Hi, people with narrow halls keep asking us for a storage cabinet that doesn't block the passage. I'd like two drawers side by side for keys and gloves, and below them two glazed doors with a movable shelf for shoes or crockery. It should look like old country joinery, with small panes and a warm colour. Think mid-priced, about 3,000 a year.

It may reach 400 mm out from the wall, including whatever it needs to clear a 20 mm skirting board. Keep it within 1,050 mm wide and 1,100 mm high, with 90 mm free underneath for a mop. The top should take 40 kg, the bottom 30 kg, the shelf 12 kg and each drawer 6 kg. The shelf mustn't sag more than 4 mm over the years. Doors should open at least 110 degrees and let go at no more than 25 N, and the drawers should give 100 mm of clear opening in front of the top. With both drawers full and everything open, it has to stand by itself even if the rest is empty. Once it's installed, a 25 kg child hanging on an open drawer must not bring it down.

It ships in parts, under 30 kg before packing. Buyers get a screwdriver's worth of work and no more, apart from anything they do to the wall. We're a joinery shop, so metal and glass come from outside, and there's money for one new casting or moulding tool at most. We also can't spare anyone to hand-fit doors and drawers at the bench.

The designer's answer:

**Keeping a shallow cabinet on its feet**

The depth limit causes the hardest problem. A cabinet this shallow tips about its front feet, and everything that opens moves weight forwards. I make the case 290 mm deep and the top 333 mm. With 24 mm between the back and the wall, it reaches 357 mm into the hall.

Adding up the cut list and the fittings, with pine at 500 kg/m³ and plywood at 600, gives about 24.6 kg, centred some 138 mm behind the front feet. That is 241 N x 0.138 m = 33 Nm holding it upright. Four choices protect that figure.

- **Slides.** Full-extension slides of 250 mm would put a full drawer's load 107 mm ahead of the feet. With both drawers and both doors open, only about 5 Nm would remain. I take slides that open 185 mm: the load sits 42 mm ahead, and about 15 Nm remains.
- **Back.** It is 9 mm plywood, 804 x 794 mm. Its 3.4 kg lies 295 mm behind the feet and supplies 10 of the 33 Nm.
- **Feet.** The posts taper from 45 to 34 mm on their inner faces only. Tapering the outer faces would move the tipping line back 11 mm and cost 2.7 Nm.
- **Catches.** Each holds with 20 N. Pulling both door knobs at once, 527 mm up, gives 21 Nm, which the shut cabinet withstands.

None of this holds a child. With everything open, 245 N on a drawer knob 201 mm ahead of the feet adds 49 Nm, so 34 Nm is missing. Ballast at the back would take about 12 kg and break the mass limit. A wall tie does it with almost no weight. One bracket goes through the back into the rear mullion, and the other sits on the wall 50 mm lower, so the tie pulls down as soon as the rear feet lift. At 311 mm behind the front feet it carries 34 / 0.311 = about 110 N, against a rating of 540 N.

**Frames that stay still, joints a buyer can close**

The sides could be single boards. Solid pine 290 mm deep would swell nearly 3 mm over four points of moisture, against slides and a back that don't move. Plain sheet would show its layers at the front edge and the feet. So each side is a glued frame: two 45 mm pine posts, two rails, and a 6 mm plywood panel in grooves. A 12 mm packer inside brings the slide flush with the posts.

The top is 15 mm veneered plywood for the same reason, with 22 mm pine edging mitred round three sides. The crown is glued underneath across the joint between the two. The 34 mm front overhang also covers the knobs, so they add nothing to the depth.

I stop at 914 mm wide. The 15 mm plywood shelf carries 12 kg and its own 1.8 kg over about 740 mm and bends 1.4 mm (taking E as 7,000 MPa), or 2.7 mm if creep doubles it. At the full 1,050 mm width, the same board would exceed the 4 mm limit. It lies on four pins with five rows of holes, 32 mm apart. Seats 3 mm deep drop over the pins, so the shelf can't be dragged off them.

The buyer joins the long rails and the top with twelve cams. Each cam draws in a bolt with half a turn of a screwdriver, and a dowel beside it locates the joint. Visible screws would be cheaper but would spoil the look, and glue is no job for a hall floor.

**Small panes from one sheet of glass**

Six separate panes a door would mean 36,000 panes a year, each to be bedded and held. Instead, one 3 mm tempered sheet, 287.5 x 491 mm, lies behind 10 mm thick bars. It has 1.5 mm of room at each edge and is held by 6 mm pine strips screwed from behind. The price is that one crack replaces the whole sheet.

The doors are set in between the posts. Concealed hinges need a 35 mm cup, but the recess for the glass strips leaves under 30 mm of the 50 mm stile at full thickness. Butt hinges fit. Their pins stand 2 mm ahead of the posts, so the doors fold right back to 188 degrees.

The gaps replace hand-fitting: 2 mm round doors and drawers, and 3 mm where the doors meet. There, an opening door's inner corner swings 0.7 mm wide, and the stiles may swell about 1 mm a door.

The drawer rail above the doors is only 19 mm thick and spans 756 mm. With both drawers full and open, the front mullion presses on it with about 92 N. Alone it would bend up to 4 mm, onto the doors. A 19 mm square block glued and screwed beneath it brings that to about 0.8 mm, and also carries the magnetic catches.

**Making it**

Rails, stiles and posts are sawn from planed pine, then routed and bored in jigs. Routed pockets have round corners, so the glazing bars' tenons are rounded to match. Crown and edging each keep one section, mitred where they meet. Boards are sawn from sheet. Drawer boxes are 12 mm plywood with a 4 mm bottom in grooves, and leave 13 mm a side for the slides. Finished frames are stained and lacquered.

The one new tool goes to the knob. At four a cabinet, 12,000 a year justify a zinc die casting. Hinges, slides, catches, cams, pins, glass and the tie are bought.

The shop glues the side frames, the base, the divider with its mullions, the top, the doors and the drawers, and fits their hardware. The buyer joins the base and two rails between the sides, locks the cams, drops in the divider, and locks on the top. Catches, back and cabinet bracket follow. Then the cabinet is tied to the wall, ahead of the doors and drawers, so that nothing can be pulled open while it stands loose. Last, the shelf goes in, the doors are hung on loose pins, and the drawers slide in.

**Check against the brief**

- Reach from the wall: met, 357 mm of 400. Width and height: met, 914 mm each, of 1,050 and 1,100.
- Skirting: met, 24 mm behind the back for a 20 mm board. Floor clearance: met, 105 mm where 90 is asked.
- Mass: about 25 kg by calculation, to be weighed.
- Top, 40 kg: even with it all in the middle, bending stress is about 6 MPa, but the top then comes down on the mullions and uses up some of the 2 mm over the doors, of which full, open drawers already take about 0.8. Both together must be worked out before release, and the block under the drawer rail made deeper if the doors would bind. Bottom, 30 kg: its rails sag about 0.6 mm. Drawers, 6 kg: the slides are rated at 20 kg a pair. All to be load-tested.
- Shelf: 2.7 mm by estimate, creep to be tested.
- Doors: met, 188 degrees against at least 110. Release: 20 N by the catch's rating, to be checked on samples.
- Drawers: met, 123 mm clear of the top, 23 more than asked.
- Standing with everything open: met by calculation, but narrowly. Without the tie, an 18 N pull on an open drawer's knob tips it.
- Child on a drawer: missed. By calculation the tie keeps the cabinet up, which is still to be tested with real wall fixings. But the slides and the wood under the knob would be overloaded and may be ruined, and the drawer mustn't drop on the child either. Before release it needs stronger slides and screws that hold 25 + 6 = 31 kg besides its own weight, with the child's 25 kg out at the knob. The rails of an open slide overlap about 62 mm behind the front feet, so this load turns the pair with 245 N x 0.263 m + 59 N x 0.104 m = about 71 Nm. The present rating, 20 kg spread through the drawer, comes to 196 N x 0.104 m = about 20 Nm. Still to be worked out are which slides bear this, how their screws hold in 12 mm packers and drawer sides, and what their size and weight do to the drawers and the balance. The model below doesn't have these stronger slides and screws.
- Screwdriver assembly: met, with twelve cams and 19 screws in the cabinet; the hinge pins go in by hand.
- One new tool: met, the knob's die. No hand-fitting: to be proved on the first batch.
- Price: not costed. Timber, bought parts, shop hours and the die have to be added up before I can call it mid-priced.

Three weak spots remain. Shoes longer than about 265 mm must lie across; I still have to ask the shop whether that will do, or whether the case should take up some of the 43 mm left in depth. The rear 107 mm of an open drawer stays under the top. Small things can fall into the gap at the wall.

design.py (build123d, millimetres) builds the pieces and their assembly, and ends with product, the parts list, where each made piece names the folder of its shop programs. Its other words: bodies: what moves as one, the first standing still; joins: how the copies of a body hold; joints: a tree, each at 0 in the pose drawn; flexible: thin and springy; stops: copies that meet at the end of a range; order: each copy with the way it comes from, and how far; show: about six seconds of the product at work; carries: the load of its use; yearly: how many are made in a year; spec: the ratings, loads, sizes and flows of such a product. Part 1 of 2:

FILE: design.py
"""Flat-pack entryway cabinet: two drawers over two glazed doors."""
from math import sqrt

from build123d import *


# Case
HEIGHT, CASE_W, CASE_D = 914, 846, 290
STOCK = 19  # planed pine of rails, doors, mullions and drawer fronts
GAP, SETBACK = 2, 2  # round doors and drawers; their faces behind the posts'
FIT, PLAY = 0.2, 0.5  # room round routed tenons and cams; round sawn pieces and sheets
EASE, V_DEEP = 1, 1.5  # eased edges and plank grooves; the other edges, broken in sanding, are drawn sharp
POST, FOOT, FLOOR_GAP = 45, 34, 105
CHAMFER, CHAMFER_Z, CHAMFER_RUN = 5, (100, 850), 20  # stopped, on the posts' outer corners
TOP_T, OVERHANG, TOP_BEVEL = 15, 34, 9
EDGING = 22  # solid pine round the top's plywood; the crown is glued under both and straps their joint
CROWN, CROWN_BAND, CROWN_FOOT, COVE_R = 22, 5, 6, 30
BASE_H, SIDE_RAIL_IN = 45, 5
PANEL_IN, SIDE_PLANKS = 27, 3
PANEL_T, GROOVE, PACKER_H = 6, 8, 45
RAIL_W, BOTTOM_T, BACK_T, BACK_LAP = 40, 15, 9, 24  # the back's weight balances the open doors
SHELF_Z, SHELF_T = 435, 15
SHELF_Y, SHELF_PLAY, LIPPING = 24, 2, 6
OPENING, SIDE_L = CASE_W - 2 * POST, CASE_D - 2 * POST
TOP_W, TOP_D = CASE_W + 2 * OVERHANG, OVERHANG + CASE_D + BACK_T
POST_H, BASE_TOP = HEIGHT - TOP_T, FLOOR_GAP + BASE_H
CROWN_Z, PACKER_T = POST_H - CROWN, POST - PANEL_IN - PANEL_T
PANEL_H, GROOVE_W = CROWN_Z - BASE_TOP + 2 * (GROOVE - PLAY), PANEL_T + PLAY
GROOVE_AT, POST_GROOVE_L = PANEL_IN + PANEL_T - GROOVE_W / 2, PANEL_H + GROOVE_W + 3 * PLAY
BOTTOM_D, SHELF_L = CASE_D - SETBACK - 2 * STOCK, OPENING - 2 * SHELF_PLAY
CORE_W, CORE_D, CORE_Y = TOP_W - 2 * EDGING, TOP_D - EDGING, EDGING - OVERHANG  # the top's plywood

# Doors
FRAME, BAR, BAR_T, PANE_H = 50, 35, 10, 136
MEETING_GAP = 3  # between the doors: their inner corners swing 0.7 wide, and the stiles swell
REBATE, GLASS_T, GLASS_PLAY, GLASS_R, RETAINER_W = 8, 3, 1.5, 3, 20
TENON_L, TENON_T, CORNER_R = 7, 5, 3.5
HINGE_END = 83  # from the door's end to the hinge's middle
DOOR_W, LIGHT_H = (OPENING - 2 * GAP - MEETING_GAP) / 2, 3 * PANE_H + 2 * BAR
DOOR_H, LIGHT_W = LIGHT_H + 2 * FRAME, DOOR_W - 2 * FRAME
PANE_W, CROSS_AT, REBATE_DEEP = (LIGHT_W - BAR) / 2, (PANE_H + BAR) / 2, STOCK - BAR_T
RETAINER_T = REBATE_DEEP - GLASS_T
GLASS_W, GLASS_H = LIGHT_W + 2 * (REBATE - GLASS_PLAY), LIGHT_H + 2 * (REBATE - GLASS_PLAY)
DOOR_Z, RAIL_Z = BASE_TOP + GAP + DOOR_H / 2, BASE_TOP + DOOR_H + 2 * GAP
RAIL_TOP, HINGE_AT = RAIL_Z + STOCK, DOOR_H / 2 - HINGE_END

# Drawers
BORDER, BORDER_T, DRAWER_PLANKS = 15, 7, 5
BOX_L, BOX_H, BOX_Z, WALL, BACK_IN = 250, 100, 758, 12, 8
FLOOR_T, FLOOR_UP, FLOOR_GROOVE = 4, 8, 5
BAY = (OPENING - STOCK) / 2
FRONT_W, FRONT_H, FRONT_Z = BAY - 2 * GAP, CROWN_Z - RAIL_TOP - 2 * GAP, (CROWN_Z + RAIL_TOP) / 2
BOX_Y, SLIDE_Z = SETBACK + BORDER_T + STOCK, BOX_Z + BOX_H / 2
SLIDE_Y = BOX_Y + GAP
MULLION_H, DIVIDER_L, DIVIDER_Y = POST_H - RAIL_TOP - PLAY, CASE_D - SETBACK - 2 * RAIL_W, (CASE_D + SETBACK) / 2

# Knob
KNOB, KNOB_H, KNOB_CORNER, DOME_R = 28, 25, 4, 30
STEM_D, STEM_H, KNOB_WALL, DRAFT = 10, 17, 2.5, 2
KNOB_THREAD, KNOB_TAP, KNOB_DRILL, KNOB_DEEP = 4, 14, 3.3, 19  # M4 x 0.7 furniture knob screw

CAM_D, CAM_H, CAM_DEEP, CAM_END = 15, 13.5, 14, 34  # 15 mm cam for 19 mm board
CAM_TURN = 85  # here its track meets the bolt's head; the rest of its half turn draws the joint tight
BOLT_BORE, BOLT_PILOT, BOLT_DEEP, BOLT_THREAD = 8, 5, 12, 11
DOWEL_L, LARGE, SMALL, DOWEL_IN_FACE = 30, 8, 6, 10
PIN_D, PIN_L, PIN_DEEP, PIN_PITCH = 5, 8, 10, 32  # shelf pins, 32 mm system
LEDGE_W, LEDGE_L, LEDGE_T, LEDGE_UP, LEDGE_R, PIN_PLATE = 10, 12, 2, 4.5, 2.5, 12
SLIDE_L, SLIDE_T, SLIDE_WEB, SLIDE_HOLE, SLIDE_HEIGHTS = 250, 12.7, 1, 4.5, (35, 28)
SLIDE_TRAVEL = 185  # three-quarter extension keeps a full drawer's weight near the front feet
SLIDE_ROOM = 13  # a slide takes up 12.7 to 13.5; its drawer rail is drawn out to this width
CASE_HOLES, DRAWER_HOLES = (37, 133, 229), (35, 125, 215)
SPARE_HOLES = (69, 165, 197)  # of the case rail's 32 mm row: taken on the divider's right, so that the screws from its two faces pass
HINGE_L, LEAF_W, LEAF_T, KNUCKLE, HINGE_PIN, HINGE_PROUD = 55, 19, 1.2, 5.2, 2.8, 2
LEAF_X, LEAF_HOLES, RECESS_PLAY, RECESS_R = 12, (-20, 0, 20), 0.5, 1.6
CATCH_H, CATCH_EAR, CATCH_X, CATCH_Y, STRIKE_T, STRIKE_X = 13, 3, 15, 6.9, 1.2, 11.5
STRAP_W, STRAP_T, STRAP_HEAD, STRAP_TAIL = 7.6, 1.6, (12, 11.8, 7.6), 20
BRACKET_W, BRACKET_L, BRACKET_T, BRACKET_OUT, BRACKET_HOLES = 20, 45, 2, 14, (15, 35)
BRACKET_BAR, BRACKET_SLOT = 4, (9, 3.5)  # the strap runs through the slot and round the bar
WASHER_T, LOCK_WASHER_T = 1, 0.9
PILOT, CLEARANCE = {3: 2, 3.5: 2.5, 4: 2.8}, {3: 3.4, 3.5: 4, 4: 4.5}  # drills for each size of screw
SIDE_PILOT, SHORT_PILOT, MID_PILOT, BOX_PILOT, LONG_PILOT = 10, 12, 16.5, 19, 21
BOX_W, RECESS, AXIS_OUT = BAY - 2 * SLIDE_ROOM, (KNUCKLE - GAP) / 2, STOCK + SETBACK + HINGE_PROUD
HALF_DEEP, FACE_DEEP, EDGE_DEEP = DOWEL_L / 2 + 1, DOWEL_IN_FACE + 1, DOWEL_L - DOWEL_IN_FACE + 1

# Where the fittings stand
RAIL_DOWEL, RAIL_CAM = 10, 12.5  # from a rail's two edges
TOP_CAM_Y, TOP_DOWEL = 20, (14, 14)  # from a post's outer corner
LOWER_DOWELS = [(17, FLOOR_GAP + 11), (17, BASE_TOP - 12)]  # from the side's outer face, and height
UPPER_DOWELS = [(9, POST_H - 12), (20, POST_H - 12)]
PACKER_DOWELS = [(POST - PACKER_T / 2, SLIDE_Z + z) for z in (-14, 14)]
BOTTOM_DOWELS, DOOR_DOWELS, BOX_JOINTS = (-280, 0, 280), (19, 37), (25, 80)
DOOR_DOWEL_Z = 12  # from the door's back, clear of the rebates
MULLION_DOWELS = (SETBACK + RAIL_W / 2, CASE_D - RAIL_W / 2)
SEAT_DEEP = 3  # the shelf drops so far over its pins' ledges, and can't be dragged off them
SEAT_L, SEAT_W = LEDGE_L - SHELF_PLAY + PLAY, LEDGE_W + 2 * PLAY
PIN_Y, PIN_Z = SHELF_Y + LIPPING + SEAT_W / 2, SHELF_Z + SEAT_DEEP - LEDGE_UP
PIN_ROWS = [PIN_Z + k * PIN_PITCH for k in range(-2, 3)]
STRAP_Z, STRAP_DROP = 883, 50  # top of the cabinet's bracket; the wall's lies lower, so that the strap pulls as soon as the rear feet lift
WALL_GAP = 2 * BRACKET_OUT - BRACKET_BAR  # behind the back: room for a skirting board
BACK_ROWS, BACK_COLUMNS = (190, 400, 610, 820), (-130, 130)
BACK_SCREWS = [(s * (OPENING + BACK_LAP) / 2, z) for s in (-1, 1) for z in BACK_ROWS] + [(0, BACK_ROWS[-1])]
BACK_SCREWS += [(x, z) for x in BACK_COLUMNS for z in (FLOOR_GAP + BASE_H / 2, RAIL_Z + STOCK / 2)]
BLOCK_L, BLOCK_Y, BLOCK_SCREWS = 660, SETBACK + STOCK + GAP, (-300, -100, 100, 300)
CATCH_AT, POLE_Y, STRIKE_Z = (MEETING_GAP + FRAME) / 2, SETBACK + STOCK + STRIKE_T, RAIL_Z - STOCK - CATCH_H / 2
STILE_SCREWS, RAIL_SCREWS, RETAINER_SCREW = (-190, 0, 190), (-80, 80), 14  # along the glazed edge, and back from it

X, Y, Z, BOTH = Vector(1, 0, 0), Vector(0, 1, 0), Vector(0, 0, 1), (-1, 1)
ON_FACE, ON_EDGE = (Align.CENTER, Align.CENTER, Align.MIN), (Align.CENTER, Align.MIN, Align.MIN)


def at(point, z_dir=Z, x_dir=None):
    return Location(Plane(origin=point, x_dir=x_dir, z_dir=z_dir))


def holes(facing, points, d, depth=None, sink=None):
    """Holes in the face that looks along `facing`: through if no depth is given."""
    with Locations(*[at(p, facing) for p in points]):
        if sink:
            CounterSinkHole(d / 2, sink / 2, depth, 90)
        else:
            Hole(d / 2, depth)


def pocket(centre, facing, along, length, width, depth, radius=None):
    """A routed pocket with round corners, or a groove with round ends."""
    with BuildSketch(Plane(origin=centre, x_dir=along, z_dir=facing)) as outline:
        if radius:
            RectangleRounded(length, width, radius)
        else:
            SlotOverall(length, width)
    extrude(outline.sketch, amount=depth, dir=-facing, mode=Mode.SUBTRACT)


def plank_lines(width, planks):
    return [(k / planks - 0.5) * width for k in range(1, planks)]


def plank_grooves(lines, thickness, length):
    with BuildSketch(Plane.XZ) as vees:
        with Locations(*[(x, thickness) for x in lines]):
            RegularPolygon(V_DEEP, 4)
    extrude(vees.sketch, amount=length / 2, both=True, mode=Mode.SUBTRACT)


def plain_board(length, width, thickness):
    with BuildPart() as board:
        Box(length, width, thickness, align=ON_FACE)
    return board.part


# Side frames. A post stands on its outer corner; x leads across the case, y to the frame's other post.
def post(setback):
    with BuildPart() as part:
        Box(POST, POST, POST_H, align=Align.MIN)
        for plane in (Plane.XZ, Plane.YZ):  # tapered foot
            with BuildSketch(plane):
                Polygon((FOOT, 0), (POST, 0), (POST, FLOOR_GAP), align=None)
            extrude(amount=POST, both=True, mode=Mode.SUBTRACT)
        with BuildSketch(Plane(origin=(0, 0, 0), x_dir=X + Y, z_dir=X - Y)):  # stopped chamfer
            (low, high), deep = CHAMFER_Z, CHAMFER / sqrt(2)
            Polygon((0, low), (deep, low + CHAMFER_RUN), (deep, high - CHAMFER_RUN), (0, high), align=None)
        extrude(amount=CHAMFER, both=True, mode=Mode.SUBTRACT)
        pocket((GROOVE_AT, POST, (BASE_TOP + CROWN_Z) / 2), Y, Z, POST_GROOVE_L, GROOVE_W, GROOVE)
        holes(Y, [(x, POST, z) for x, z in LOWER_DOWELS], LARGE, HALF_DEEP)
        holes(Y, [(x, POST, z) for x, z in UPPER_DOWELS + PACKER_DOWELS], SMALL, HALF_DEEP)
        base_y, rail_z = setback + STOCK / 2, RAIL_Z + STOCK / 2  # joints of the long rails
        holes(X, [(POST, base_y, BASE_TOP - RAIL_DOWEL), (POST, setback + RAIL_DOWEL, rail_z)], LARGE, HALF_DEEP)
        holes(X, [(POST, base_y, FLOOR_GAP + RAIL_CAM), (POST, setback + RAIL_W - RAIL_CAM, rail_z)], BOLT_PILOT, BOLT_DEEP)
        holes(X, [(POST, PIN_Y, z) for z in PIN_ROWS], PIN_D, PIN_DEEP)
        holes(X, [(POST, TOP_CAM_Y, POST_H - CAM_END)], CAM_D + FIT, CAM_DEEP)  # joint of the top
        holes(Z, [(POST - STOCK / 2, TOP_CAM_Y, POST_H)], BOLT_BORE, CAM_END - BOLT_BORE / 2)
        holes(Z, [(*TOP_DOWEL, POST_H)], SMALL, EDGE_DEEP)
    return part.part


def make_left_front_post():
    with BuildPart() as part:
        add(post(SETBACK))
        for z in (DOOR_Z - HINGE_AT, DOOR_Z + HINGE_AT):
            pocket((POST, -HINGE_PROUD, z), X, Z, HINGE_L + 2 * RECESS_PLAY, 2 * (LEAF_W + RECESS_PLAY), RECESS, RECESS_R)
            holes(X, [(POST, LEAF_X - HINGE_PROUD, z + k) for k in LEAF_HOLES], PILOT[3.5], LONG_PILOT)
    return part.part


def make_right_front_post():
    return mirror(make_left_front_post(), Plane.YZ)


def make_right_rear_post():
    with BuildPart() as part:
        add(post(0))
        holes(X, [(POST, CASE_D - SLIDE_Y - CASE_HOLES[-1], SLIDE_Z)], PILOT[4], SHORT_PILOT)
        holes(-Y, [(POST - BACK_LAP / 2, 0, z) for z in BACK_ROWS], PILOT[3.5], MID_PILOT)
    return part.part


def make_left_rear_post():
    return mirror(make_right_rear_post(), Plane.YZ)


def side_rail(outside, low, high, groove_z, dowels, d):
    with BuildPart() as part:
        with Locations((0, outside, 0)):
            Box(SIDE_L, POST - outside, high - low, align=ON_EDGE)
        with Locations((0, GROOVE_AT, groove_z - low)):
            Box(SIDE_L, GROOVE_W, 2 * GROOVE, mode=Mode.SUBTRACT)
        for s in BOTH:
            holes(s * X, [(s * SIDE_L / 2, y, z - low) for y, z in dowels], d, HALF_DEEP)
    return part.part


def make_lower_side_rail():
    return side_rail(SIDE_RAIL_IN, FLOOR_GAP, BASE_TOP, BASE_TOP, LOWER_DOWELS, LARGE)


def make_upper_side_rail():  # behind the crown
    return side_rail(0, CROWN_Z, POST_H, CROWN_Z, UPPER_DOWELS, SMALL)


def make_side_panel():
    with BuildPart() as part:
        Box(SIDE_L + 2 * (GROOVE - PLAY), PANEL_H, PANEL_T, align=ON_FACE)
        plank_grooves(plank_lines(SIDE_L, SIDE_PLANKS), PANEL_T, PANEL_H)
    return part.part


def make_slide_packer():  # brings the slide flush with the posts, and fits any way round
    with BuildPart() as part:
        Box(SIDE_L, PACKER_H, PACKER_T, align=ON_FACE)
        holes(Z, [(s * (SLIDE_Y + x - CASE_D / 2), 0, PACKER_T) for x in CASE_HOLES[:2] for s in BOTH], PILOT[4])
        for s in BOTH:
            holes(s * X, [(s * SIDE_L / 2, z - SLIDE_Z, PACKER_T / 2) for _, z in PACKER_DOWELS], SMALL, HALF_DEEP)
    return part.part


# Top and crown
def on_posts(x, y, z):
    """The same point on the left front, right front, left rear and right rear post."""
    return [Vector(s * (CASE_W / 2 - x), depth, z) for depth in (y, CASE_D - y) for s in BOTH]


def make_top():
    with BuildPart() as part:
        with Locations((0, CORE_Y, 0)):
            Box(CORE_W, CORE_D, TOP_T, align=ON_EDGE)
        holes(-Z, on_posts(POST - STOCK / 2, TOP_CAM_Y, 0), BOLT_PILOT, BOLT_DEEP)
        holes(-Z, on_posts(*TOP_DOWEL, 0) + [(0, y, 0) for y in MULLION_DOWELS], SMALL, FACE_DEEP)
    return part.part


def cut_ends(length, mitred):
    """Cuts a moulding to this length on its inner face, square or mitred."""
    for s in BOTH:
        split(bisect_by=Plane(origin=(s * length / 2, 0, 0), z_dir=(s, s in mitred, 0)), keep=Keep.BOTTOM)


EDGING_SECTION = [(0, 0), (0, TOP_T), (EASE - EDGING, TOP_T), (-EDGING, TOP_T - EASE), (-EDGING, TOP_BEVEL), (TOP_BEVEL - EDGING, 0)]


def edging(length, mitred):
    with BuildPart() as part:
        with BuildSketch(Plane.YZ):
            Polygon(*EDGING_SECTION, align=None)
        extrude(amount=length / 2 + EDGING, both=True)
        cut_ends(length, mitred)
    return part.part


def make_front_edging():
    return edging(CORE_W, BOTH)


def make_left_edging():
    return edging(CORE_D, [1])


def make_right_edging():
    return edging(CORE_D, [-1])


def crown(length, mitred):
    with BuildPart() as part:
        with BuildSketch(Plane.YZ):
            with BuildLine():
                Polyline((-CROWN_FOOT, 0), (0, 0), (0, CROWN), (-CROWN, CROWN), (-CROWN, CROWN - CROWN_BAND))
                RadiusArc((-CROWN, CROWN - CROWN_BAND), (-CROWN_FOOT, 0), COVE_R)
            make_face()
        extrude(amount=length / 2 + CROWN, both=True)
        cut_ends(length, mitred)
    return part.part


FRONT_CROWN_L, END_CROWN_L = CASE_W + 2 * PLAY, CASE_D + BACK_T + PLAY


def make_front_crown():
    return crown(FRONT_CROWN_L, BOTH)


def make_left_crown():
    return crown(END_CROWN_L, [1])


def make_right_crown():
    return crown(END_CROWN_L, [-1])


# Long rails, with a cam and a dowel at each end, and the boards of the case
def long_rail(width):
    with BuildPart() as part:
        Box(OPENING, width, STOCK, align=ON_EDGE)
        for s in BOTH:
            holes(Z, [(s * (OPENING / 2 - CAM_END), width - RAIL_CAM, STOCK)], CAM_D + FIT, CAM_DEEP)
            holes(s * X, [(s * OPENING / 2, width - RAIL_CAM, STOCK / 2)], BOLT_BORE, CAM_END - BOLT_BORE / 2)
            holes(s * X, [(s * OPENING / 2, RAIL_DOWEL, STOCK / 2)], LARGE, HALF_DEEP)
    return part.part


def make_drawer_rail():
    with BuildPart() as part:
        add(long_rail(RAIL_W))
        holes(-Z, [(0, RAIL_W / 2, 0)], SMALL, FACE_DEEP)
        holes(Z, [(x, BLOCK_Y + STOCK / 2 - SETBACK, STOCK) for x in BLOCK_SCREWS], PILOT[3], SHORT_PILOT)
    return part.part


def make_rear_rail():
    with BuildPart() as part:
        add(long_rail(RAIL_W))
        holes(-Z, [(0, RAIL_W / 2, 0)], SMALL, FACE_DEEP)
        holes(-Y, [(x, 0, STOCK / 2) for x in BACK_COLUMNS], PILOT[3.5], LONG_PILOT)
    return part.part


def make_front_base_rail():
    with BuildPart() as part:
        add(long_rail(BASE_H))
        holes(Z, [(x, BOTTOM_T / 2, STOCK) for x in BOTTOM_DOWELS], SMALL, FACE_DEEP)
    return part.part


def make_rear_base_rail():
    with BuildPart() as part:
        add(make_front_base_rail())
        holes(-Z, [(x, BASE_H / 2, 0) for x in BACK_COLUMNS], PILOT[3.5], MID_PILOT)
    return part.part


def make_bottom():
    with BuildPart() as part:
        Box(OPENING - 1, BOTTOM_D, BOTTOM_T, align=ON_FACE)
        for s in BOTH:
            holes(s * Y, [(x, s * BOTTOM_D / 2, BOTTOM_T / 2) for x in BOTTOM_DOWELS], SMALL, EDGE_DEEP)
    return part.part


def make_front_mullion():  # upright between the drawers; x leads up along its grain, y into the case
    with BuildPart() as part:
        Box(MULLION_H, RAIL_W, STOCK, align=(Align.MIN, Align.MIN, Align.CENTER))
        holes(-X, [(0, RAIL_W / 2, 0)], SMALL, EDGE_DEEP)
        holes(X, [(MULLION_H, RAIL_W / 2, 0)], SMALL, EDGE_DEEP)
        holes(Y, [(z - RAIL_TOP, RAIL_W, 0) for _, z in PACKER_DOWELS], SMALL, HALF_DEEP)
    return part.part


def make_rear_mullion():  # also takes the strap's bracket
    with BuildPart() as part:
        add(make_front_mullion())
        holes(-Z, [(SLIDE_Z - RAIL_TOP, CASE_D - SLIDE_Y - CASE_HOLES[-1], -STOCK / 2)], PILOT[4], SHORT_PILOT)
        holes(-Y, [(BACK_ROWS[-1] - RAIL_TOP, 0, 0)], PILOT[3.5], MID_PILOT)
        holes(-Y, [(STRAP_Z - z - RAIL_TOP, 0, 0) for z in BRACKET_HOLES], PILOT[4], LONG_PILOT)
    return part.part


def make_divider():  # a rail between the mullions that carries the two middle slides
    with BuildPart() as part:
        Box(DIVIDER_L, PACKER_H, STOCK)
        for s, row in zip(BOTH, (CASE_HOLES[:2], SPARE_HOLES)):
            holes(s * Z, [(SLIDE_Y + x - DIVIDER_Y, 0, s * STOCK / 2) for x in row], PILOT[4], SHORT_PILOT)
            holes(s * X, [(s * DIVIDER_L / 2, z - SLIDE_Z, 0) for _, z in PACKER_DOWELS], SMALL, HALF_DEEP)
    return part.part


def make_catch_block():  # carries the catches, and keeps the drawer rail from sagging onto the doors
    with BuildPart() as part:
        Box(BLOCK_L, STOCK, STOCK, align=ON_EDGE)
        holes(-Z, [(x, STOCK / 2, 0) for x in BLOCK_SCREWS], CLEARANCE[3], sink=6)
        holes(-Z, [(s * CATCH_AT + t * CATCH_X, POLE_Y + CATCH_Y - BLOCK_Y, 0) for s in BOTH for t in BOTH], PILOT[3], MID_PILOT)
    return part.part


SHELF_D = CASE_D - GAP - SHELF_Y - LIPPING
SHELF_MID = SHELF_Y + LIPPING + SHELF_D / 2
SEATS = {"front": (-SHELF_D / 2, 2 * SEAT_W), "rear": (CASE_D - PIN_Y - SHELF_MID, SEAT_W)}  # middle and width; the lipping closes the front ones


def make_shelf():
    with BuildPart() as part:
        Box(SHELF_L, SHELF_D, SHELF_T, align=ON_FACE)
        for y, width in SEATS.values():  # for the pins' ledges
            for s in BOTH:
                pocket((s * SHELF_L / 2, y, 0), -Z, X, 2 * SEAT_L, width, SEAT_DEEP, LEDGE_R)
    return part.part


def make_shelf_lipping():
    return plain_board(SHELF_L, LIPPING, SHELF_T)

def make_back():
    with BuildPart() as part:
        Box(OPENING + 2 * BACK_LAP, POST_H - FLOOR_GAP, BACK_T, align=ON_EDGE)
        holes(-Z, [(x, z - FLOOR_GAP, 0) for x, z in BACK_SCREWS], CLEARANCE[3.5], sink=7)
        holes(-Z, [(0, STRAP_Z - z - FLOOR_GAP, 0) for z in BRACKET_HOLES], CLEARANCE[4])
    return part.part


# Doors. A frame member lies on its back, with its glazed edge at y = 0.
REBATES = [(RETAINER_W + FIT, RETAINER_T), (REBATE, REBATE_DEEP)]  # for the retainers and for the glass

def frame_member(length, light, bars, screws):
    with BuildPart() as part:
        Box(length, FRAME, STOCK, align=ON_EDGE)
        chamfer(part.edges().group_by(Axis.Z)[-1], EASE)
        for wide, deep in REBATES:
            pocket((0, 0, 0), -Z, X, light + 2 * REBATE, 2 * wide, deep, CORNER_R)
        holes(-Z, [(x, RETAINER_SCREW, 0) for x in screws], PILOT[3], MID_PILOT)
        for x in bars:
            pocket((x, 0, REBATE_DEEP), -Z, X, BAR + FIT, 2 * TENON_L + FIT, TENON_T, CORNER_R)
    return part.part


def make_door_rail():
    with BuildPart() as part:
        add(frame_member(LIGHT_W, LIGHT_W, [0], RAIL_SCREWS))
        for s in BOTH:
            holes(s * X, [(s * LIGHT_W / 2, y, DOOR_DOWEL_Z) for y in DOOR_DOWELS], SMALL, HALF_DEEP)
    return part.part


def stile():
    with BuildPart() as part:
        add(frame_member(DOOR_H, LIGHT_H, [-CROSS_AT, CROSS_AT], STILE_SCREWS))
        holes(-Y, [(s * (LIGHT_H / 2 + x), 0, DOOR_DOWEL_Z) for s in BOTH for x in DOOR_DOWELS], SMALL, HALF_DEEP)
    return part.part


def make_hinge_stile():
    with BuildPart() as part:
        add(stile())
        for x in (-HINGE_AT, HINGE_AT):
            pocket((x, FRAME, AXIS_OUT), Y, X, HINGE_L + 2 * RECESS_PLAY, 2 * (LEAF_W + RECESS_PLAY), RECESS, RECESS_R)
            holes(Y, [(x + k, FRAME, AXIS_OUT - LEAF_X) for k in LEAF_HOLES], PILOT[3.5], LONG_PILOT)
    return part.part


def make_right_knob_stile():
    with BuildPart() as part:
        add(stile())
        holes(-Z, [(CROSS_AT, FRAME / 2, 0)], CLEARANCE[KNOB_THREAD])
        holes(-Z, [(STRIKE_Z - DOOR_Z, FRAME / 2 + s * STRIKE_X, 0) for s in BOTH], PILOT[3], SHORT_PILOT)
    return part.part


def make_left_knob_stile():
    return mirror(make_right_knob_stile(), Plane.YZ)


def glazing_bar(length):
    with BuildPart() as part:
        Box(length, BAR, BAR_T, align=ON_FACE)
        chamfer(part.edges().group_by(Axis.Z)[-1], EASE)
        with BuildSketch():  # stub tenons
            RectangleRounded(length + 2 * TENON_L, BAR, CORNER_R)
        extrude(amount=TENON_T)
    return part.part


def make_upright_bar():
    with BuildPart() as part:
        add(glazing_bar(LIGHT_H))
        for x, y in [(s * CROSS_AT, t * BAR / 2) for s in BOTH for t in BOTH]:
            pocket((x, y, 0), -Z, X, BAR + FIT, 2 * TENON_L + FIT, TENON_T, CORNER_R)
    return part.part


def make_cross_bar():
    return glazing_bar(PANE_W)


def retainer(length, screws):
    with BuildPart() as part:
        Box(length, RETAINER_W, RETAINER_T, align=ON_EDGE)
        holes(-Z, [(x, RETAINER_SCREW, 0) for x in screws], CLEARANCE[3], sink=6)
    return part.part


def make_long_retainer():
    return retainer(LIGHT_H + 2 * (REBATE - CORNER_R), STILE_SCREWS)


def make_short_retainer():
    return retainer(LIGHT_W - 1, RAIL_SCREWS)


# Drawers
BOX_IN = BOX_W - 2 * WALL
FLOOR_W, FLOOR_D = BOX_IN + 2 * (FLOOR_GROOVE - PLAY), BOX_L - BACK_IN - WALL + 2 * (FLOOR_GROOVE - PLAY)
FLOOR_SLOT = FLOOR_T + PLAY
FRONT_GROOVE_L = FLOOR_W + FLOOR_SLOT + 3 * PLAY
FLOOR_MID, BOX_BACK = FLOOR_UP + FLOOR_SLOT / 2, BOX_L - BACK_IN - WALL / 2


def make_drawer_front():
    with BuildPart() as part:
        Box(FRONT_W, FRONT_H, STOCK, align=ON_FACE)
        plank_grooves(plank_lines(FRONT_W - 2 * BORDER, DRAWER_PLANKS), STOCK, FRONT_H)
        pocket((0, BOX_Z + FLOOR_MID - FRONT_Z, 0), -Z, X, FRONT_GROOVE_L, FLOOR_SLOT, FLOOR_GROOVE)
        holes(-Z, [(s * (BOX_W - WALL) / 2, BOX_Z + y - FRONT_Z, 0) for s in BOTH for y in BOX_JOINTS], SMALL, FACE_DEEP)
        holes(-Z, [(0, 0, 0)], CLEARANCE[KNOB_THREAD])
    return part.part


def border(length):
    with BuildPart() as part:
        Box(length, BORDER, BORDER_T, align=ON_EDGE)
        chamfer(part.edges().filter_by(Axis.X).group_by(Axis.Z)[-1], EASE)
        for s in BOTH:
            split(bisect_by=Plane(origin=(s * length / 2, 0, 0), z_dir=(s, 1, 0)), keep=Keep.BOTTOM)
    return part.part


def make_long_border():
    return border(FRONT_W)


def make_short_border():
    return border(FRONT_H)


def drawer_wall(start, length):
    with BuildPart() as part:
        with Locations((start, 0, 0)):
            Box(length, BOX_H, WALL, align=Align.MIN)
        with Locations((start + length / 2, FLOOR_MID, WALL)):
            Box(length, FLOOR_SLOT, 2 * FLOOR_GROOVE, mode=Mode.SUBTRACT)
    return part.part


def make_left_drawer_side():
    with BuildPart() as part:
        add(drawer_wall(0, BOX_L))
        holes(-X, [(0, y, WALL / 2) for y in BOX_JOINTS], SMALL, EDGE_DEEP)
        holes(-Z, [(BOX_BACK, y, 0) for y in BOX_JOINTS], CLEARANCE[3], sink=6)
        holes(-Z, [(SLIDE_Y - BOX_Y + x, SLIDE_Z - BOX_Z, 0) for x in DRAWER_HOLES], PILOT[4], SIDE_PILOT)
    return part.part


def make_right_drawer_side():
    return mirror(make_left_drawer_side(), Plane.YZ)


def make_drawer_back():
    with BuildPart() as part:
        add(drawer_wall(-BOX_IN / 2, BOX_IN))
        for s in BOTH:
            holes(s * X, [(s * BOX_IN / 2, y, WALL / 2) for y in BOX_JOINTS], PILOT[3], BOX_PILOT)
    return part.part


def make_drawer_bottom():
    return plain_board(FLOOR_W, FLOOR_D, FLOOR_T)


def pillow(wall=0):
    """The knob's square, domed head, or the hollow under it."""
    with BuildPart() as part:
        with BuildSketch(Plane.XY.offset(STEM_H)):
            RectangleRounded(KNOB - 2 * wall, KNOB - 2 * wall, KNOB_CORNER - wall / 2)
        extrude(amount=KNOB_H - STEM_H + 1, taper=2 * DRAFT)
        with Locations((0, 0, KNOB_H - DOME_R)):
            Sphere(DOME_R - wall, rotation=(90, 0, 0), mode=Mode.INTERSECT)
        fillet(part.faces().filter_by(GeomType.SPHERE).edges(), EASE / 2 if wall else EASE)
    return part.part


def knob_casting():
    with BuildPart() as part:
        add(pillow())
        add(pillow(KNOB_WALL), mode=Mode.SUBTRACT)
        with BuildSketch():
            Circle(STEM_D / 2)
        extrude(amount=KNOB_H - KNOB_WALL, taper=-DRAFT)
        fillet(part.edges(Select.NEW), EASE)
    return part.part


def make_knob():
    with BuildPart() as part:
        add(knob_casting())
        holes(-Z, [(0, 0, 0)], KNOB_DRILL, KNOB_DEEP)
        holes(-Z, [(0, 0, 0)], KNOB_THREAD, KNOB_TAP)
    return part.part


# Bought parts: threads are plain, balls are bars, and the slides' catches and the magnets' float are left out
def turned(*outline):
    with BuildPart() as part:
        with BuildSketch(Plane.XZ):
            Polygon(*outline, align=None)
        revolve(axis=Axis.Z)
    return part.part


def make_wood_screw(d, length):
    with BuildPart() as part:
        add(turned((0, 0), (0, -length), (0.1, -length), (d / 2, 1.2 * d - length), (d / 2, -d / 2), (d, 0)))
        for turn in (0, 90):  # cross recess
            Box(d, d / 4, 0.8 * d, rotation=(0, 0, turn), mode=Mode.SUBTRACT)
    return part.part


def make_pan_screw(d, length, head, height, point=0.5):
    with BuildPart() as part:
        Cylinder(head / 2, height, align=ON_FACE)
        fillet(part.edges().sort_by(Axis.Z)[-1], height / 2)
        add(turned((0, 0), (0, -length), (max(d / 2 - point, 0.4), -length), (d / 2, point - length), (d / 2, 0)))
        with Locations((0, 0, height)):
            for turn in (0, 90):
                Box(d, d / 4, height, rotation=(0, 0, turn), mode=Mode.SUBTRACT)
    return part.part


def make_washer():
    with BuildPart() as part:
        Cylinder(6, WASHER_T, align=ON_FACE)
        Hole(2.15)
    return part.part


def make_lock_washer():  # pressed flat
    with BuildPart() as part:
        Cylinder(3.8, LOCK_WASHER_T, align=ON_FACE)
        Hole(2.3)
        with Locations(Location((3.8, 0, LOCK_WASHER_T / 2), (30, 0, 0))):  # slanting split
            Box(3.8, 0.3, 4 * LOCK_WASHER_T, mode=Mode.SUBTRACT)
    return part.part


def make_dowel(d):  # without its flutes
    r, end = d / 2 - 0.03, DOWEL_L / 2
    return turned((0, -end), (r - 1, -end), (r, 1 - end), (r, end - 1), (r - 1, end), (0, end))


def make_shelf_pin():  # a pin with a plate and a ribbed ledge
    under, foot = LEDGE_UP - LEDGE_T, LEDGE_UP - PIN_PLATE
    with BuildPart() as part:
        with BuildSketch(Plane.YZ):
            Polygon((LEDGE_UP, 0), (LEDGE_UP, LEDGE_L), (under, LEDGE_L), (under, LEDGE_T), (foot, LEDGE_T), (foot, 0), align=None)
        extrude(amount=LEDGE_W / 2, both=True)
        fillet(part.edges().filter_by(Axis.Y).group_by(Axis.Z)[-1] + part.edges().filter_by(Axis.Z).group_by(Axis.Y)[0], LEDGE_R)
        with BuildSketch(Plane.YZ):
            Polygon((under, LEDGE_T), (under, LEDGE_L - 1.2), (foot + 1.2, LEDGE_T), align=None)
        extrude(amount=LEDGE_T / 2, both=True)
        add(turned((0, 0), (0, -PIN_L), (PIN_D / 2 - 0.5, -PIN_L), (PIN_D / 2, 0.5 - PIN_L), (PIN_D / 2, 0)))
    return part.part


def make_cam_bolt():
    return turned((0, -BOLT_THREAD), (2.2, -BOLT_THREAD), (3.1, -9), (3.1, 0), (3.75, 0), (3.75, 1.5), (3, 1.5), (3, 24.9),
                  (2, 25.9), (2, 29.9), (3.4, 30.4), (3.4, 31.6), (2.6, 32.4), (0, 32.4))


def make_cam():
    with BuildPart() as part:
        with Locations((0, 0, -CAM_H)):
            Cylinder(CAM_D / 2, CAM_H, align=ON_FACE)
            with Locations((1.1, 0, 0)):  # off-centre track that draws the bolt's head in
                Cylinder(5, CAM_H - 3, align=ON_FACE, mode=Mode.SUBTRACT)
        with BuildSketch(Plane.XZ):  # slot for the neck
            with Locations((0.45 * CAM_D, -STOCK / 2)):
                Rectangle(CAM_D / 2, 4.6)
        revolve(axis=Axis.Z, revolution_arc=200, mode=Mode.SUBTRACT)
        with BuildSketch(Plane.YZ):  # mouth, open below
            with Locations((0, -CAM_H)):
                SlotCenterToCenter(2 * CAM_H - STOCK, 7.4, rotation=90)
        extrude(amount=CAM_D, mode=Mode.SUBTRACT)
        for turn in (0, 90):
            Box(7.5, 1.3, 4.4, rotation=(0, 0, turn), mode=Mode.SUBTRACT)
    return part.part


def slide_channel(height, web, lip, turned_in, length):
    low, deep = min(web, lip), abs(lip - web)
    with BuildPart() as part:
        with BuildSketch(Plane.YZ):
            with Locations((0, low + deep / 2)):
                Rectangle(height, deep)
                Rectangle(height - 2 * SLIDE_WEB, deep - 2 * SLIDE_WEB, mode=Mode.SUBTRACT)
            with Locations((0, lip)):
                Rectangle(height - 2 * (SLIDE_WEB + turned_in), 3, mode=Mode.SUBTRACT)
        extrude(amount=-length)
    return part.part


def ball_rows(length, radius, mode):
    apart = sum(SLIDE_HEIGHTS) / 2 - SLIDE_WEB
    with Locations(*[at((-length / 2, s * apart / 2, 7.6), X) for s in BOTH]):
        Cylinder(radius, length, mode=mode)


def make_slide_case_rail():
    with BuildPart() as part:
        add(slide_channel(SLIDE_HEIGHTS[0], 0, SLIDE_T - 1.8, 1.5, SLIDE_L))
        ball_rows(SLIDE_L - SLIDE_WEB, 1.6, Mode.ADD)
        with Locations((SLIDE_WEB / 2 - SLIDE_L, 0, 0)):  # rear stop
            Box(SLIDE_WEB, SLIDE_HEIGHTS[1], SLIDE_T - 3, align=ON_FACE)
        holes(Z, [(-x, 0, SLIDE_WEB) for x in CASE_HOLES + SPARE_HOLES], SLIDE_HOLE)
    return part.part


def make_slide_drawer_rail():
    with BuildPart() as part:
        add(slide_channel(SLIDE_HEIGHTS[1], SLIDE_ROOM, 4.2, 0, SLIDE_L - SLIDE_WEB))
        ball_rows(SLIDE_L, 1.65, Mode.SUBTRACT)
        holes(Z, [(-x, 0, SLIDE_ROOM) for x in DRAWER_HOLES], SLIDE_HOLE)
    return part.part


def hinge_leaf(side, knuckles):
    pitch, flat = HINGE_L / 5, LEAF_W - KNUCKLE / 2 - 0.2
    with BuildPart() as part:
        with Locations((side * (LEAF_W - flat / 2), 0, 0)):
            Box(flat, HINGE_L, LEAF_T, align=ON_FACE)
        fillet(part.edges().filter_by(Axis.Z).group_by(Axis.X)[-1 if side > 0 else 0], LEAF_T / 2)
        for k in knuckles:
            with Locations((side * KNUCKLE / 2, k * pitch, 0)):
                Box(KNUCKLE, pitch - 0.15, LEAF_T, align=ON_FACE)
            with Locations(at((0, k * pitch, KNUCKLE / 2), Y)):
                Cylinder(KNUCKLE / 2, pitch - 0.15)
        holes(Z, [(side * LEAF_X, y, LEAF_T) for y in LEAF_HOLES], 3.9, sink=6.3)
        with Locations(at((0, 0, KNUCKLE / 2), Y)):
            Hole(HINGE_PIN / 2 + 0.05)
    return part.part


def make_hinge_fixed_leaf():
    return hinge_leaf(-1, (-2, 0, 2))


def make_hinge_moving_leaf():
    return hinge_leaf(1, (-1, 1))


def make_hinge_pin():
    return turned((0, -HINGE_L), (HINGE_PIN / 2, -HINGE_L), (HINGE_PIN / 2, 0), (2, 0), (2, 0.6), (1.4, 1), (0, 1))


def make_catch_housing():
    with BuildPart() as part:
        with BuildSketch():
            with Locations((0, CATCH_Y)):
                RectangleRounded(40, 12.2, 3)
            with Locations((-CATCH_X, CATCH_Y), (CATCH_X, CATCH_Y)):
                SlotOverall(6, 3.5, rotation=90, mode=Mode.SUBTRACT)
        extrude(amount=CATCH_EAR)
        with Locations((0, CATCH_Y, 0)):
            Box(20, 12.2, CATCH_H, align=ON_FACE)
        add(make_catch_magnet(), mode=Mode.SUBTRACT)
    return part.part


def make_catch_magnet():
    with BuildPart() as part:
        with Locations((0, 0, 2)):
            Box(16, 10.8, 9, align=ON_EDGE)
        with Locations((0, 0, 3.5)):  # the magnet lies back between its poles
            Box(16, 2, 6, align=ON_EDGE, mode=Mode.SUBTRACT)
    return part.part


def make_catch_strike():
    with BuildPart() as part:
        with BuildSketch(Plane.XZ):
            with Locations((0, CATCH_H / 2)):
                RectangleRounded(30, 12, 2)
        extrude(amount=STRIKE_T)
        holes(Y, [(s * STRIKE_X, 0, CATCH_H / 2) for s in BOTH], 3.4, sink=5.4)
    return part.part


def make_glass():  # one sheet behind all six openings, its corners ground round to clear the rebate's
    with BuildPart() as part:
        with BuildSketch():
            RectangleRounded(GLASS_W, GLASS_H, GLASS_R)
        extrude(amount=GLASS_T)
    return part.part


# Tip restraint, as it is fitted. One bracket is screwed to the cabinet and one to the bare wall, into a stud or the plugs.
# The strap is threaded through both with the cabinet 150 off the wall, and drawn tight from above as the cabinet is pushed home
def make_strap_bracket():
    with BuildPart() as part:
        with BuildSketch(Plane.YZ) as angle:
            Polygon((0, 0), (0, BRACKET_OUT), (-BRACKET_T, BRACKET_OUT), (-BRACKET_T, BRACKET_T), (-BRACKET_L, BRACKET_T), (-BRACKET_L, 0), align=None)
            for corner, radius in (((0, 0), 2 * BRACKET_T), ((-BRACKET_T, BRACKET_T), BRACKET_T)):
                fillet(angle.vertices().sort_by_distance(corner)[0], radius)
        extrude(amount=BRACKET_W / 2, both=True)
        pocket((0, 0, BRACKET_OUT - BRACKET_BAR - BRACKET_SLOT[1] / 2), Y, X, *BRACKET_SLOT, BRACKET_T, 0.5)
        holes(Z, [(0, -y, BRACKET_T) for y in BRACKET_HOLES], CLEARANCE[4])
    return part.part


def make_wall_strap():  # a ratchet tie, closed round both brackets' bars, with its tail cut below the top
    loop, tail_y = STRAP_DROP + BRACKET_T, (BRACKET_BAR + STRAP_T) / 2
    with BuildPart() as part:
        with Locations((0, tail_y, 0)):
            Box(*STRAP_HEAD, align=ON_FACE)
            Box(STRAP_W + 0.6, 3 * STRAP_T, STRAP_HEAD[2], align=ON_FACE, mode=Mode.SUBTRACT)  # room for the tail and its pawl
        with BuildSketch(Plane.YZ):
            with Locations((0, -loop / 2)):
                RectangleRounded(BRACKET_BAR + 2 * STRAP_T, loop + 2 * STRAP_T, STRAP_T)
                Rectangle(BRACKET_BAR, loop, mode=Mode.SUBTRACT)
            with Locations((tail_y, STRAP_TAIL / 2)):
                Rectangle(STRAP_T, STRAP_TAIL)
        extrude(amount=STRAP_W / 2, both=True)
    return part.part


def make_wall_plug():  # without its slits and barbs
    return turned((PILOT[4] / 2, 0), (PILOT[4] / 2, -40), (2.5, -40), (3, -37), (3, 0))


# Places. Pairs run left, right; doors and drawers are seen from the front.
SIDES = [at((s * CASE_W / 2, CASE_D / 2, 0), Z, s * Y) for s in BOTH]
DOORS = [at((s * (DOOR_W + MEETING_GAP) / 2, SETBACK + STOCK, DOOR_Z), -Y, -s * X) for s in BOTH]
DRAWER_X = [s * (BAY + STOCK) / 2 for s in BOTH]
FRONTS = [at((x, BOX_Y, FRONT_Z), -Y, X) for x in DRAWER_X]
POSTS = ["Left front post-1", "Right front post-1", "Left rear post-1", "Right rear post-1"]
KNOB_STILES, MULLIONS = ["Left knob stile-1", "Right knob stile-1"], ["Front mullion-1", "Rear mullion-1"]
RAILS = {"Drawer rail-1": (at((0, SETBACK, RAIL_TOP), -Z, -X), RAIL_W, POSTS[1::-1]),
         "Rear rail-1": (at((0, CASE_D, RAIL_TOP), -Z, X), RAIL_W, POSTS[2:]),
         "Front base rail-1": (at((0, SETBACK, BASE_TOP), Y, X), BASE_H, POSTS[:2]),
         "Rear base rail-1": (at((0, CASE_D, BASE_TOP), -Y, -X), BASE_H, POSTS[:1:-1])}
SLIDES = [at((x + s * BAY / 2, SLIDE_Y, SLIDE_Z), -s * X, -Y) for x in DRAWER_X for s in BOTH]
HINGES = [at((s * (OPENING / 2 + RECESS), -HINGE_PROUD, DOOR_Z + t * HINGE_AT), -s * X, -Y) for s in BOTH for t in BOTH]
AXIS_X, SHUT = (OPENING - GAP) / 2, Location((0, 0, KNUCKLE), (0, 180, 0))
CATCHES = [at((s * CATCH_AT, POLE_Y, RAIL_Z - STOCK), -Z, -X) for s in BOTH]
KNOBS = [at((s * CATCH_AT, SETBACK, DOOR_Z + CROSS_AT), -Y, X) for s in BOTH] + [front * Pos(0, 0, STOCK) for front in FRONTS]
BRACKETS = [at((0, CASE_D + BACK_T, STRAP_Z), Y, -X), at((0, CASE_D + BACK_T + WALL_GAP, STRAP_Z - STRAP_DROP), -Y, X)]
WASHERS = [knob * at((0, 0, -STOCK), -Z) for knob in KNOBS]
ON_WASHERS = [place * Pos(0, 0, WASHER_T) for place in WASHERS]
INTO_FACE = Pos(0, 0, DOWEL_L / 2 - DOWEL_IN_FACE)  # a dowel goes less deep into a board's face

# Fittings, each as (place, the piece that takes it first, the other piece); z points out of the first.
large_dowels, small_dowels, cam_bolts, cams = [], [], [], []
for name, (rail, width, posts) in RAILS.items():
    for s, leg in zip(BOTH, posts):
        large_dowels.append((rail * at((s * OPENING / 2, RAIL_DOWEL, STOCK / 2), s * X), name, leg))
        cam_bolts.append((rail * at((s * OPENING / 2, width - RAIL_CAM, STOCK / 2), -s * X), leg, name))
        cams.append((rail * at((s * (OPENING / 2 - CAM_END), width - RAIL_CAM, STOCK), Z, s * X), name, leg))

for k, leg in enumerate(POSTS):
    n, towards = k % 2 + 1, (-Y, Y)[k // 2]
    large_dowels += [(at(on_posts(x, POST, z)[k], towards), f"Lower side rail-{n}", leg) for x, z in LOWER_DOWELS]
    small_dowels += [(at(on_posts(x, POST, z)[k], towards), f"Upper side rail-{n}", leg) for x, z in UPPER_DOWELS]
    small_dowels += [(at(on_posts(x, POST, z)[k], towards), f"Slide packer-{n}", leg) for x, z in PACKER_DOWELS]
    small_dowels.append((at(on_posts(*TOP_DOWEL, POST_H)[k]) * INTO_FACE.inverse(), leg, "Top-1"))
    cam_bolts.append((at(on_posts(POST - STOCK / 2, TOP_CAM_Y, POST_H)[k], -Z), "Top-1", leg))
    cams.append((at(on_posts(POST, TOP_CAM_Y, POST_H - CAM_END)[k], (X, -X)[k % 2], Z), leg, "Top-1"))
for s, y, mullion, name in zip(BOTH, MULLION_DOWELS, MULLIONS, RAILS):
    small_dowels.append((at((0, y, RAIL_TOP), -Z) * INTO_FACE.inverse(), mullion, name))
    small_dowels.append((at((0, y, POST_H)) * INTO_FACE.inverse(), mullion, "Top-1"))
    small_dowels += [(at((0, DIVIDER_Y + s * DIVIDER_L / 2, z), s * Y), "Divider-1", mullion) for _, z in PACKER_DOWELS]
for name in list(RAILS)[2:]:
    small_dowels += [(RAILS[name][0] * at((x, BOTTOM_T / 2, STOCK), -Z) * INTO_FACE.inverse(), "Bottom-1", name) for x in BOTTOM_DOWELS]
for k in (0, 1):
    for s, upright in zip(BOTH, (f"Hinge stile-{k + 1}", KNOB_STILES[k])):
        small_dowels += [(DOORS[k] * at((s * LIGHT_W / 2, t * (LIGHT_H / 2 + y), DOOR_DOWEL_Z), s * X), f"Door rail-{2 * k + n}", upright)
                         for n, t in ((1, 1), (2, -1)) for y in DOOR_DOWELS]
    for s, hand in zip(BOTH, ("Left", "Right")):
        small_dowels += [(at((DRAWER_X[k] + s * (BOX_W - WALL) / 2, BOX_Y, BOX_Z + z), -Y) * INTO_FACE.inverse(), f"{hand} drawer side-{k + 1}", f"Drawer front-{k + 1}")
                         for z in BOX_JOINTS]

# Screws and pins, each as (place, the piece that a screw holds or the post that a pin sits in); z points out of the wood.
back_screws = [(at((x, CASE_D + BACK_T, z), Y), "Back-1") for x, z in BACK_SCREWS]
box_screws = [(at((x, BLOCK_Y + STOCK / 2, RAIL_Z - STOCK), -Z), "Catch block-1") for x in BLOCK_SCREWS]
hinge_screws, slide_screws, short_screws, strike_screws, catch_screws, glass_screws = [], [], [], [], [], []
for n, (hinge, slide) in enumerate(zip(HINGES, SLIDES), 1):
    hinge_screws += [(hinge * Pos(-LEAF_X, y, LEAF_T + 0.35), f"Hinge fixed leaf-{n}") for y in LEAF_HOLES]
    hinge_screws += [(hinge * SHUT * Pos(LEAF_X, y, LEAF_T + 0.35), f"Hinge moving leaf-{n}") for y in LEAF_HOLES]
    slide_screws += [(slide * Pos(-x, 0, SLIDE_WEB), f"Slide case rail-{n}") for x in (SPARE_HOLES if n == 3 else CASE_HOLES)]
    short_screws += [(slide * at((-x, 0, SLIDE_ROOM - SLIDE_WEB), -Z), f"Slide drawer rail-{n}") for x in DRAWER_HOLES]
for k, s in [(k, s) for k in (0, 1) for s in BOTH]:
    box_screws += [(at((DRAWER_X[k] + s * BOX_W / 2, BOX_Y + BOX_BACK, BOX_Z + z), s * X), f"Drawer back-{k + 1}") for z in BOX_JOINTS]
    strike_screws.append((CATCHES[k] * at((s * STRIKE_X, 0.3, CATCH_H / 2), Y), f"Catch strike-{k + 1}"))
    catch_screws.append((CATCHES[k] * Pos(s * CATCH_X, CATCH_Y, CATCH_EAR), f"Catch housing-{k + 1}"))
    glass_screws += [(DOORS[k] * at((s * (LIGHT_W / 2 + RETAINER_SCREW), y, 0), -Z), f"Glass-{k + 1}") for y in STILE_SCREWS]
    glass_screws += [(DOORS[k] * at((x, s * (LIGHT_H / 2 + RETAINER_SCREW), 0), -Z), f"Glass-{k + 1}") for x in RAIL_SCREWS]
pins = [(at(p, (X, -X)[k % 2], (Y, -Y)[k % 2]), POSTS[k]) for k, p in enumerate(on_posts(POST, PIN_Y, PIN_Z))]
strap_screws, wall_screws = ([(place * Pos(0, -y, BRACKET_T), f"Strap bracket-{n}") for y in BRACKET_HOLES] for n, place in enumerate(BRACKETS, 1))
SCREWS = {"Back screw": back_screws, "Hinge screw": hinge_screws, "Slide screw": slide_screws, "Short slide screw": short_screws,
          "Box screw": box_screws, "Strike screw": strike_screws, "Catch screw": catch_screws, "Glass screw": glass_screws,
          "Strap screw": strap_screws, "Wall screw": wall_screws}
# Wood screws that bear flat on their fittings: kind of head, diameter, length, and the head's diameter and height.
# The slides' screws are as long as the 12 mm packers and drawer sides allow, and their heads are under 2 high.
PAN_SCREWS = {"Slide screw": ("wafer", 4, 12, 8, 1.8), "Short slide screw": ("wafer", 4, 10, 8, 1.8), "Catch screw": ("pan", 3, 16, 6, 2.4),
              "Strap screw": ("pan", 4, 30, 8, 3.1), "Wall screw": ("pan", 4, 50, 8, 3.1)}
DOWELS = {"Large dowel": large_dowels, "Small dowel": small_dowels}
FITTINGS = DOWELS | {"Cam bolt": cam_bolts, "Cam": cams, "Shelf pin": pins} | SCREWS


def copies(piece, places):
    return [place * piece for place in places]


def fitted(piece, table):
    return [place * piece for place, *_ in table]


def pan_screws(name):
    _, d, *sizes = PAN_SCREWS[name]
    return fitted(make_pan_screw(d, *sizes, point=0.8 * d), SCREWS[name])


if __name__ == "__main__":
    corners = on_posts(0, 0, 0)
    assembly = Compound(children=[
        Location(corners[0]) * make_left_front_post(),  # Left front post-1
        Location(corners[1]) * make_right_front_post(),  # Right front post-1
        at(corners[2], Z, -X) * make_left_rear_post(),  # Left rear post-1
        at(corners[3], Z, -X) * make_right_rear_post(),  # Right rear post-1
        *copies(make_lower_side_rail(), [side * Pos(0, 0, FLOOR_GAP) for side in SIDES]),  # Lower side rail
        *copies(make_upper_side_rail(), [side * Pos(0, 0, CROWN_Z) for side in SIDES]),  # Upper side rail
        *copies(make_side_panel(), [side * at((0, PANEL_IN + PANEL_T, BASE_TOP - GROOVE + PANEL_H / 2), -Y, X) for side in SIDES]),  # Side panel
        *copies(make_slide_packer(), [at((s * (OPENING / 2 + PACKER_T), CASE_D / 2, SLIDE_Z), -s * X, Y) for s in BOTH]),  # Slide packer
        Location((0, 0, POST_H)) * make_top(),  # Top-1
        Location((0, CORE_Y, POST_H)) * make_front_edging(),  # Front edging-1
        at((-CORE_W / 2, CORE_Y + CORE_D / 2, POST_H), Z, -Y) * make_left_edging(),  # Left edging-1
        at((CORE_W / 2, CORE_Y + CORE_D / 2, POST_H), Z, Y) * make_right_edging(),  # Right edging-1
        Location((0, -PLAY, CROWN_Z)) * make_front_crown(),  # Front crown-1
        at((-FRONT_CROWN_L / 2, END_CROWN_L / 2 - PLAY, CROWN_Z), Z, -Y) * make_left_crown(),  # Left crown-1
        at((FRONT_CROWN_L / 2, END_CROWN_L / 2 - PLAY, CROWN_Z), Z, Y) * make_right_crown(),  # Right crown-1
        RAILS["Drawer rail-1"][0] * make_drawer_rail(),  # Drawer rail-1
        RAILS["Rear rail-1"][0] * make_rear_rail(),  # Rear rail-1
        RAILS["Front base rail-1"][0] * make_front_base_rail(),  # Front base rail-1
        RAILS["Rear base rail-1"][0] * make_rear_base_rail(),  # Rear base rail-1
        Location((0, (CASE_D + SETBACK) / 2, BASE_TOP - BOTTOM_T)) * make_bottom(),  # Bottom-1
        at((0, SETBACK, RAIL_TOP), -X, Z) * make_front_mullion(),  # Front mullion-1
        at((0, CASE_D, RAIL_TOP), X, Z) * make_rear_mullion(),  # Rear mullion-1
        at((0, DIVIDER_Y, SLIDE_Z), X, Y) * make_divider(),  # Divider-1
        Location((0, BLOCK_Y, RAIL_Z - STOCK)) * make_catch_block(),  # Catch block-1
        Location((0, SHELF_MID, SHELF_Z)) * make_shelf(),  # Shelf-1
        Location((0, SHELF_Y + LIPPING / 2, SHELF_Z)) * make_shelf_lipping(),  # Shelf lipping-1
        at((0, CASE_D + BACK_T, FLOOR_GAP), -Y, X) * make_back(),  # Back-1
        *copies(make_hinge_stile(), [door * Rot(0, 0, 90) * Pos(0, LIGHT_W / 2) for door in DOORS]),  # Hinge stile
        DOORS[0] * Rot(0, 0, -90) * Pos(0, LIGHT_W / 2) * make_left_knob_stile(),  # Left knob stile-1
        DOORS[1] * Rot(0, 0, -90) * Pos(0, LIGHT_W / 2) * make_right_knob_stile(),  # Right knob stile-1
        *copies(make_door_rail(), [door * Rot(0, 0, a) * Pos(0, LIGHT_H / 2) for door in DOORS for a in (0, 180)]),  # Door rail
        *copies(make_upright_bar(), [door * Rot(0, 0, 90) * Pos(0, 0, REBATE_DEEP) for door in DOORS]),  # Upright bar
        *copies(make_cross_bar(), [door * Pos(s * (BAR + PANE_W) / 2, t * CROSS_AT, REBATE_DEEP) for door in DOORS for s in BOTH for t in BOTH]),  # Cross bar
        *copies(make_glass(), [door * Pos(0, 0, RETAINER_T) for door in DOORS]),  # Glass
        *copies(make_long_retainer(), [door * Rot(0, 0, a) * Pos(0, LIGHT_W / 2) for door in DOORS for a in (90, -90)]),  # Long retainer
        *copies(make_short_retainer(), [door * Rot(0, 0, a) * Pos(0, LIGHT_H / 2) for door in DOORS for a in (0, 180)]),  # Short retainer
        *copies(make_drawer_front(), FRONTS),  # Drawer front
        *copies(make_long_border(), [front * Rot(0, 0, a) * Pos(0, -FRONT_H / 2, STOCK) for front in FRONTS for a in (0, 180)]),  # Long border
        *copies(make_short_border(), [front * Rot(0, 0, a) * Pos(0, -FRONT_W / 2, STOCK) for front in FRONTS for a in (90, -90)]),  # Short border
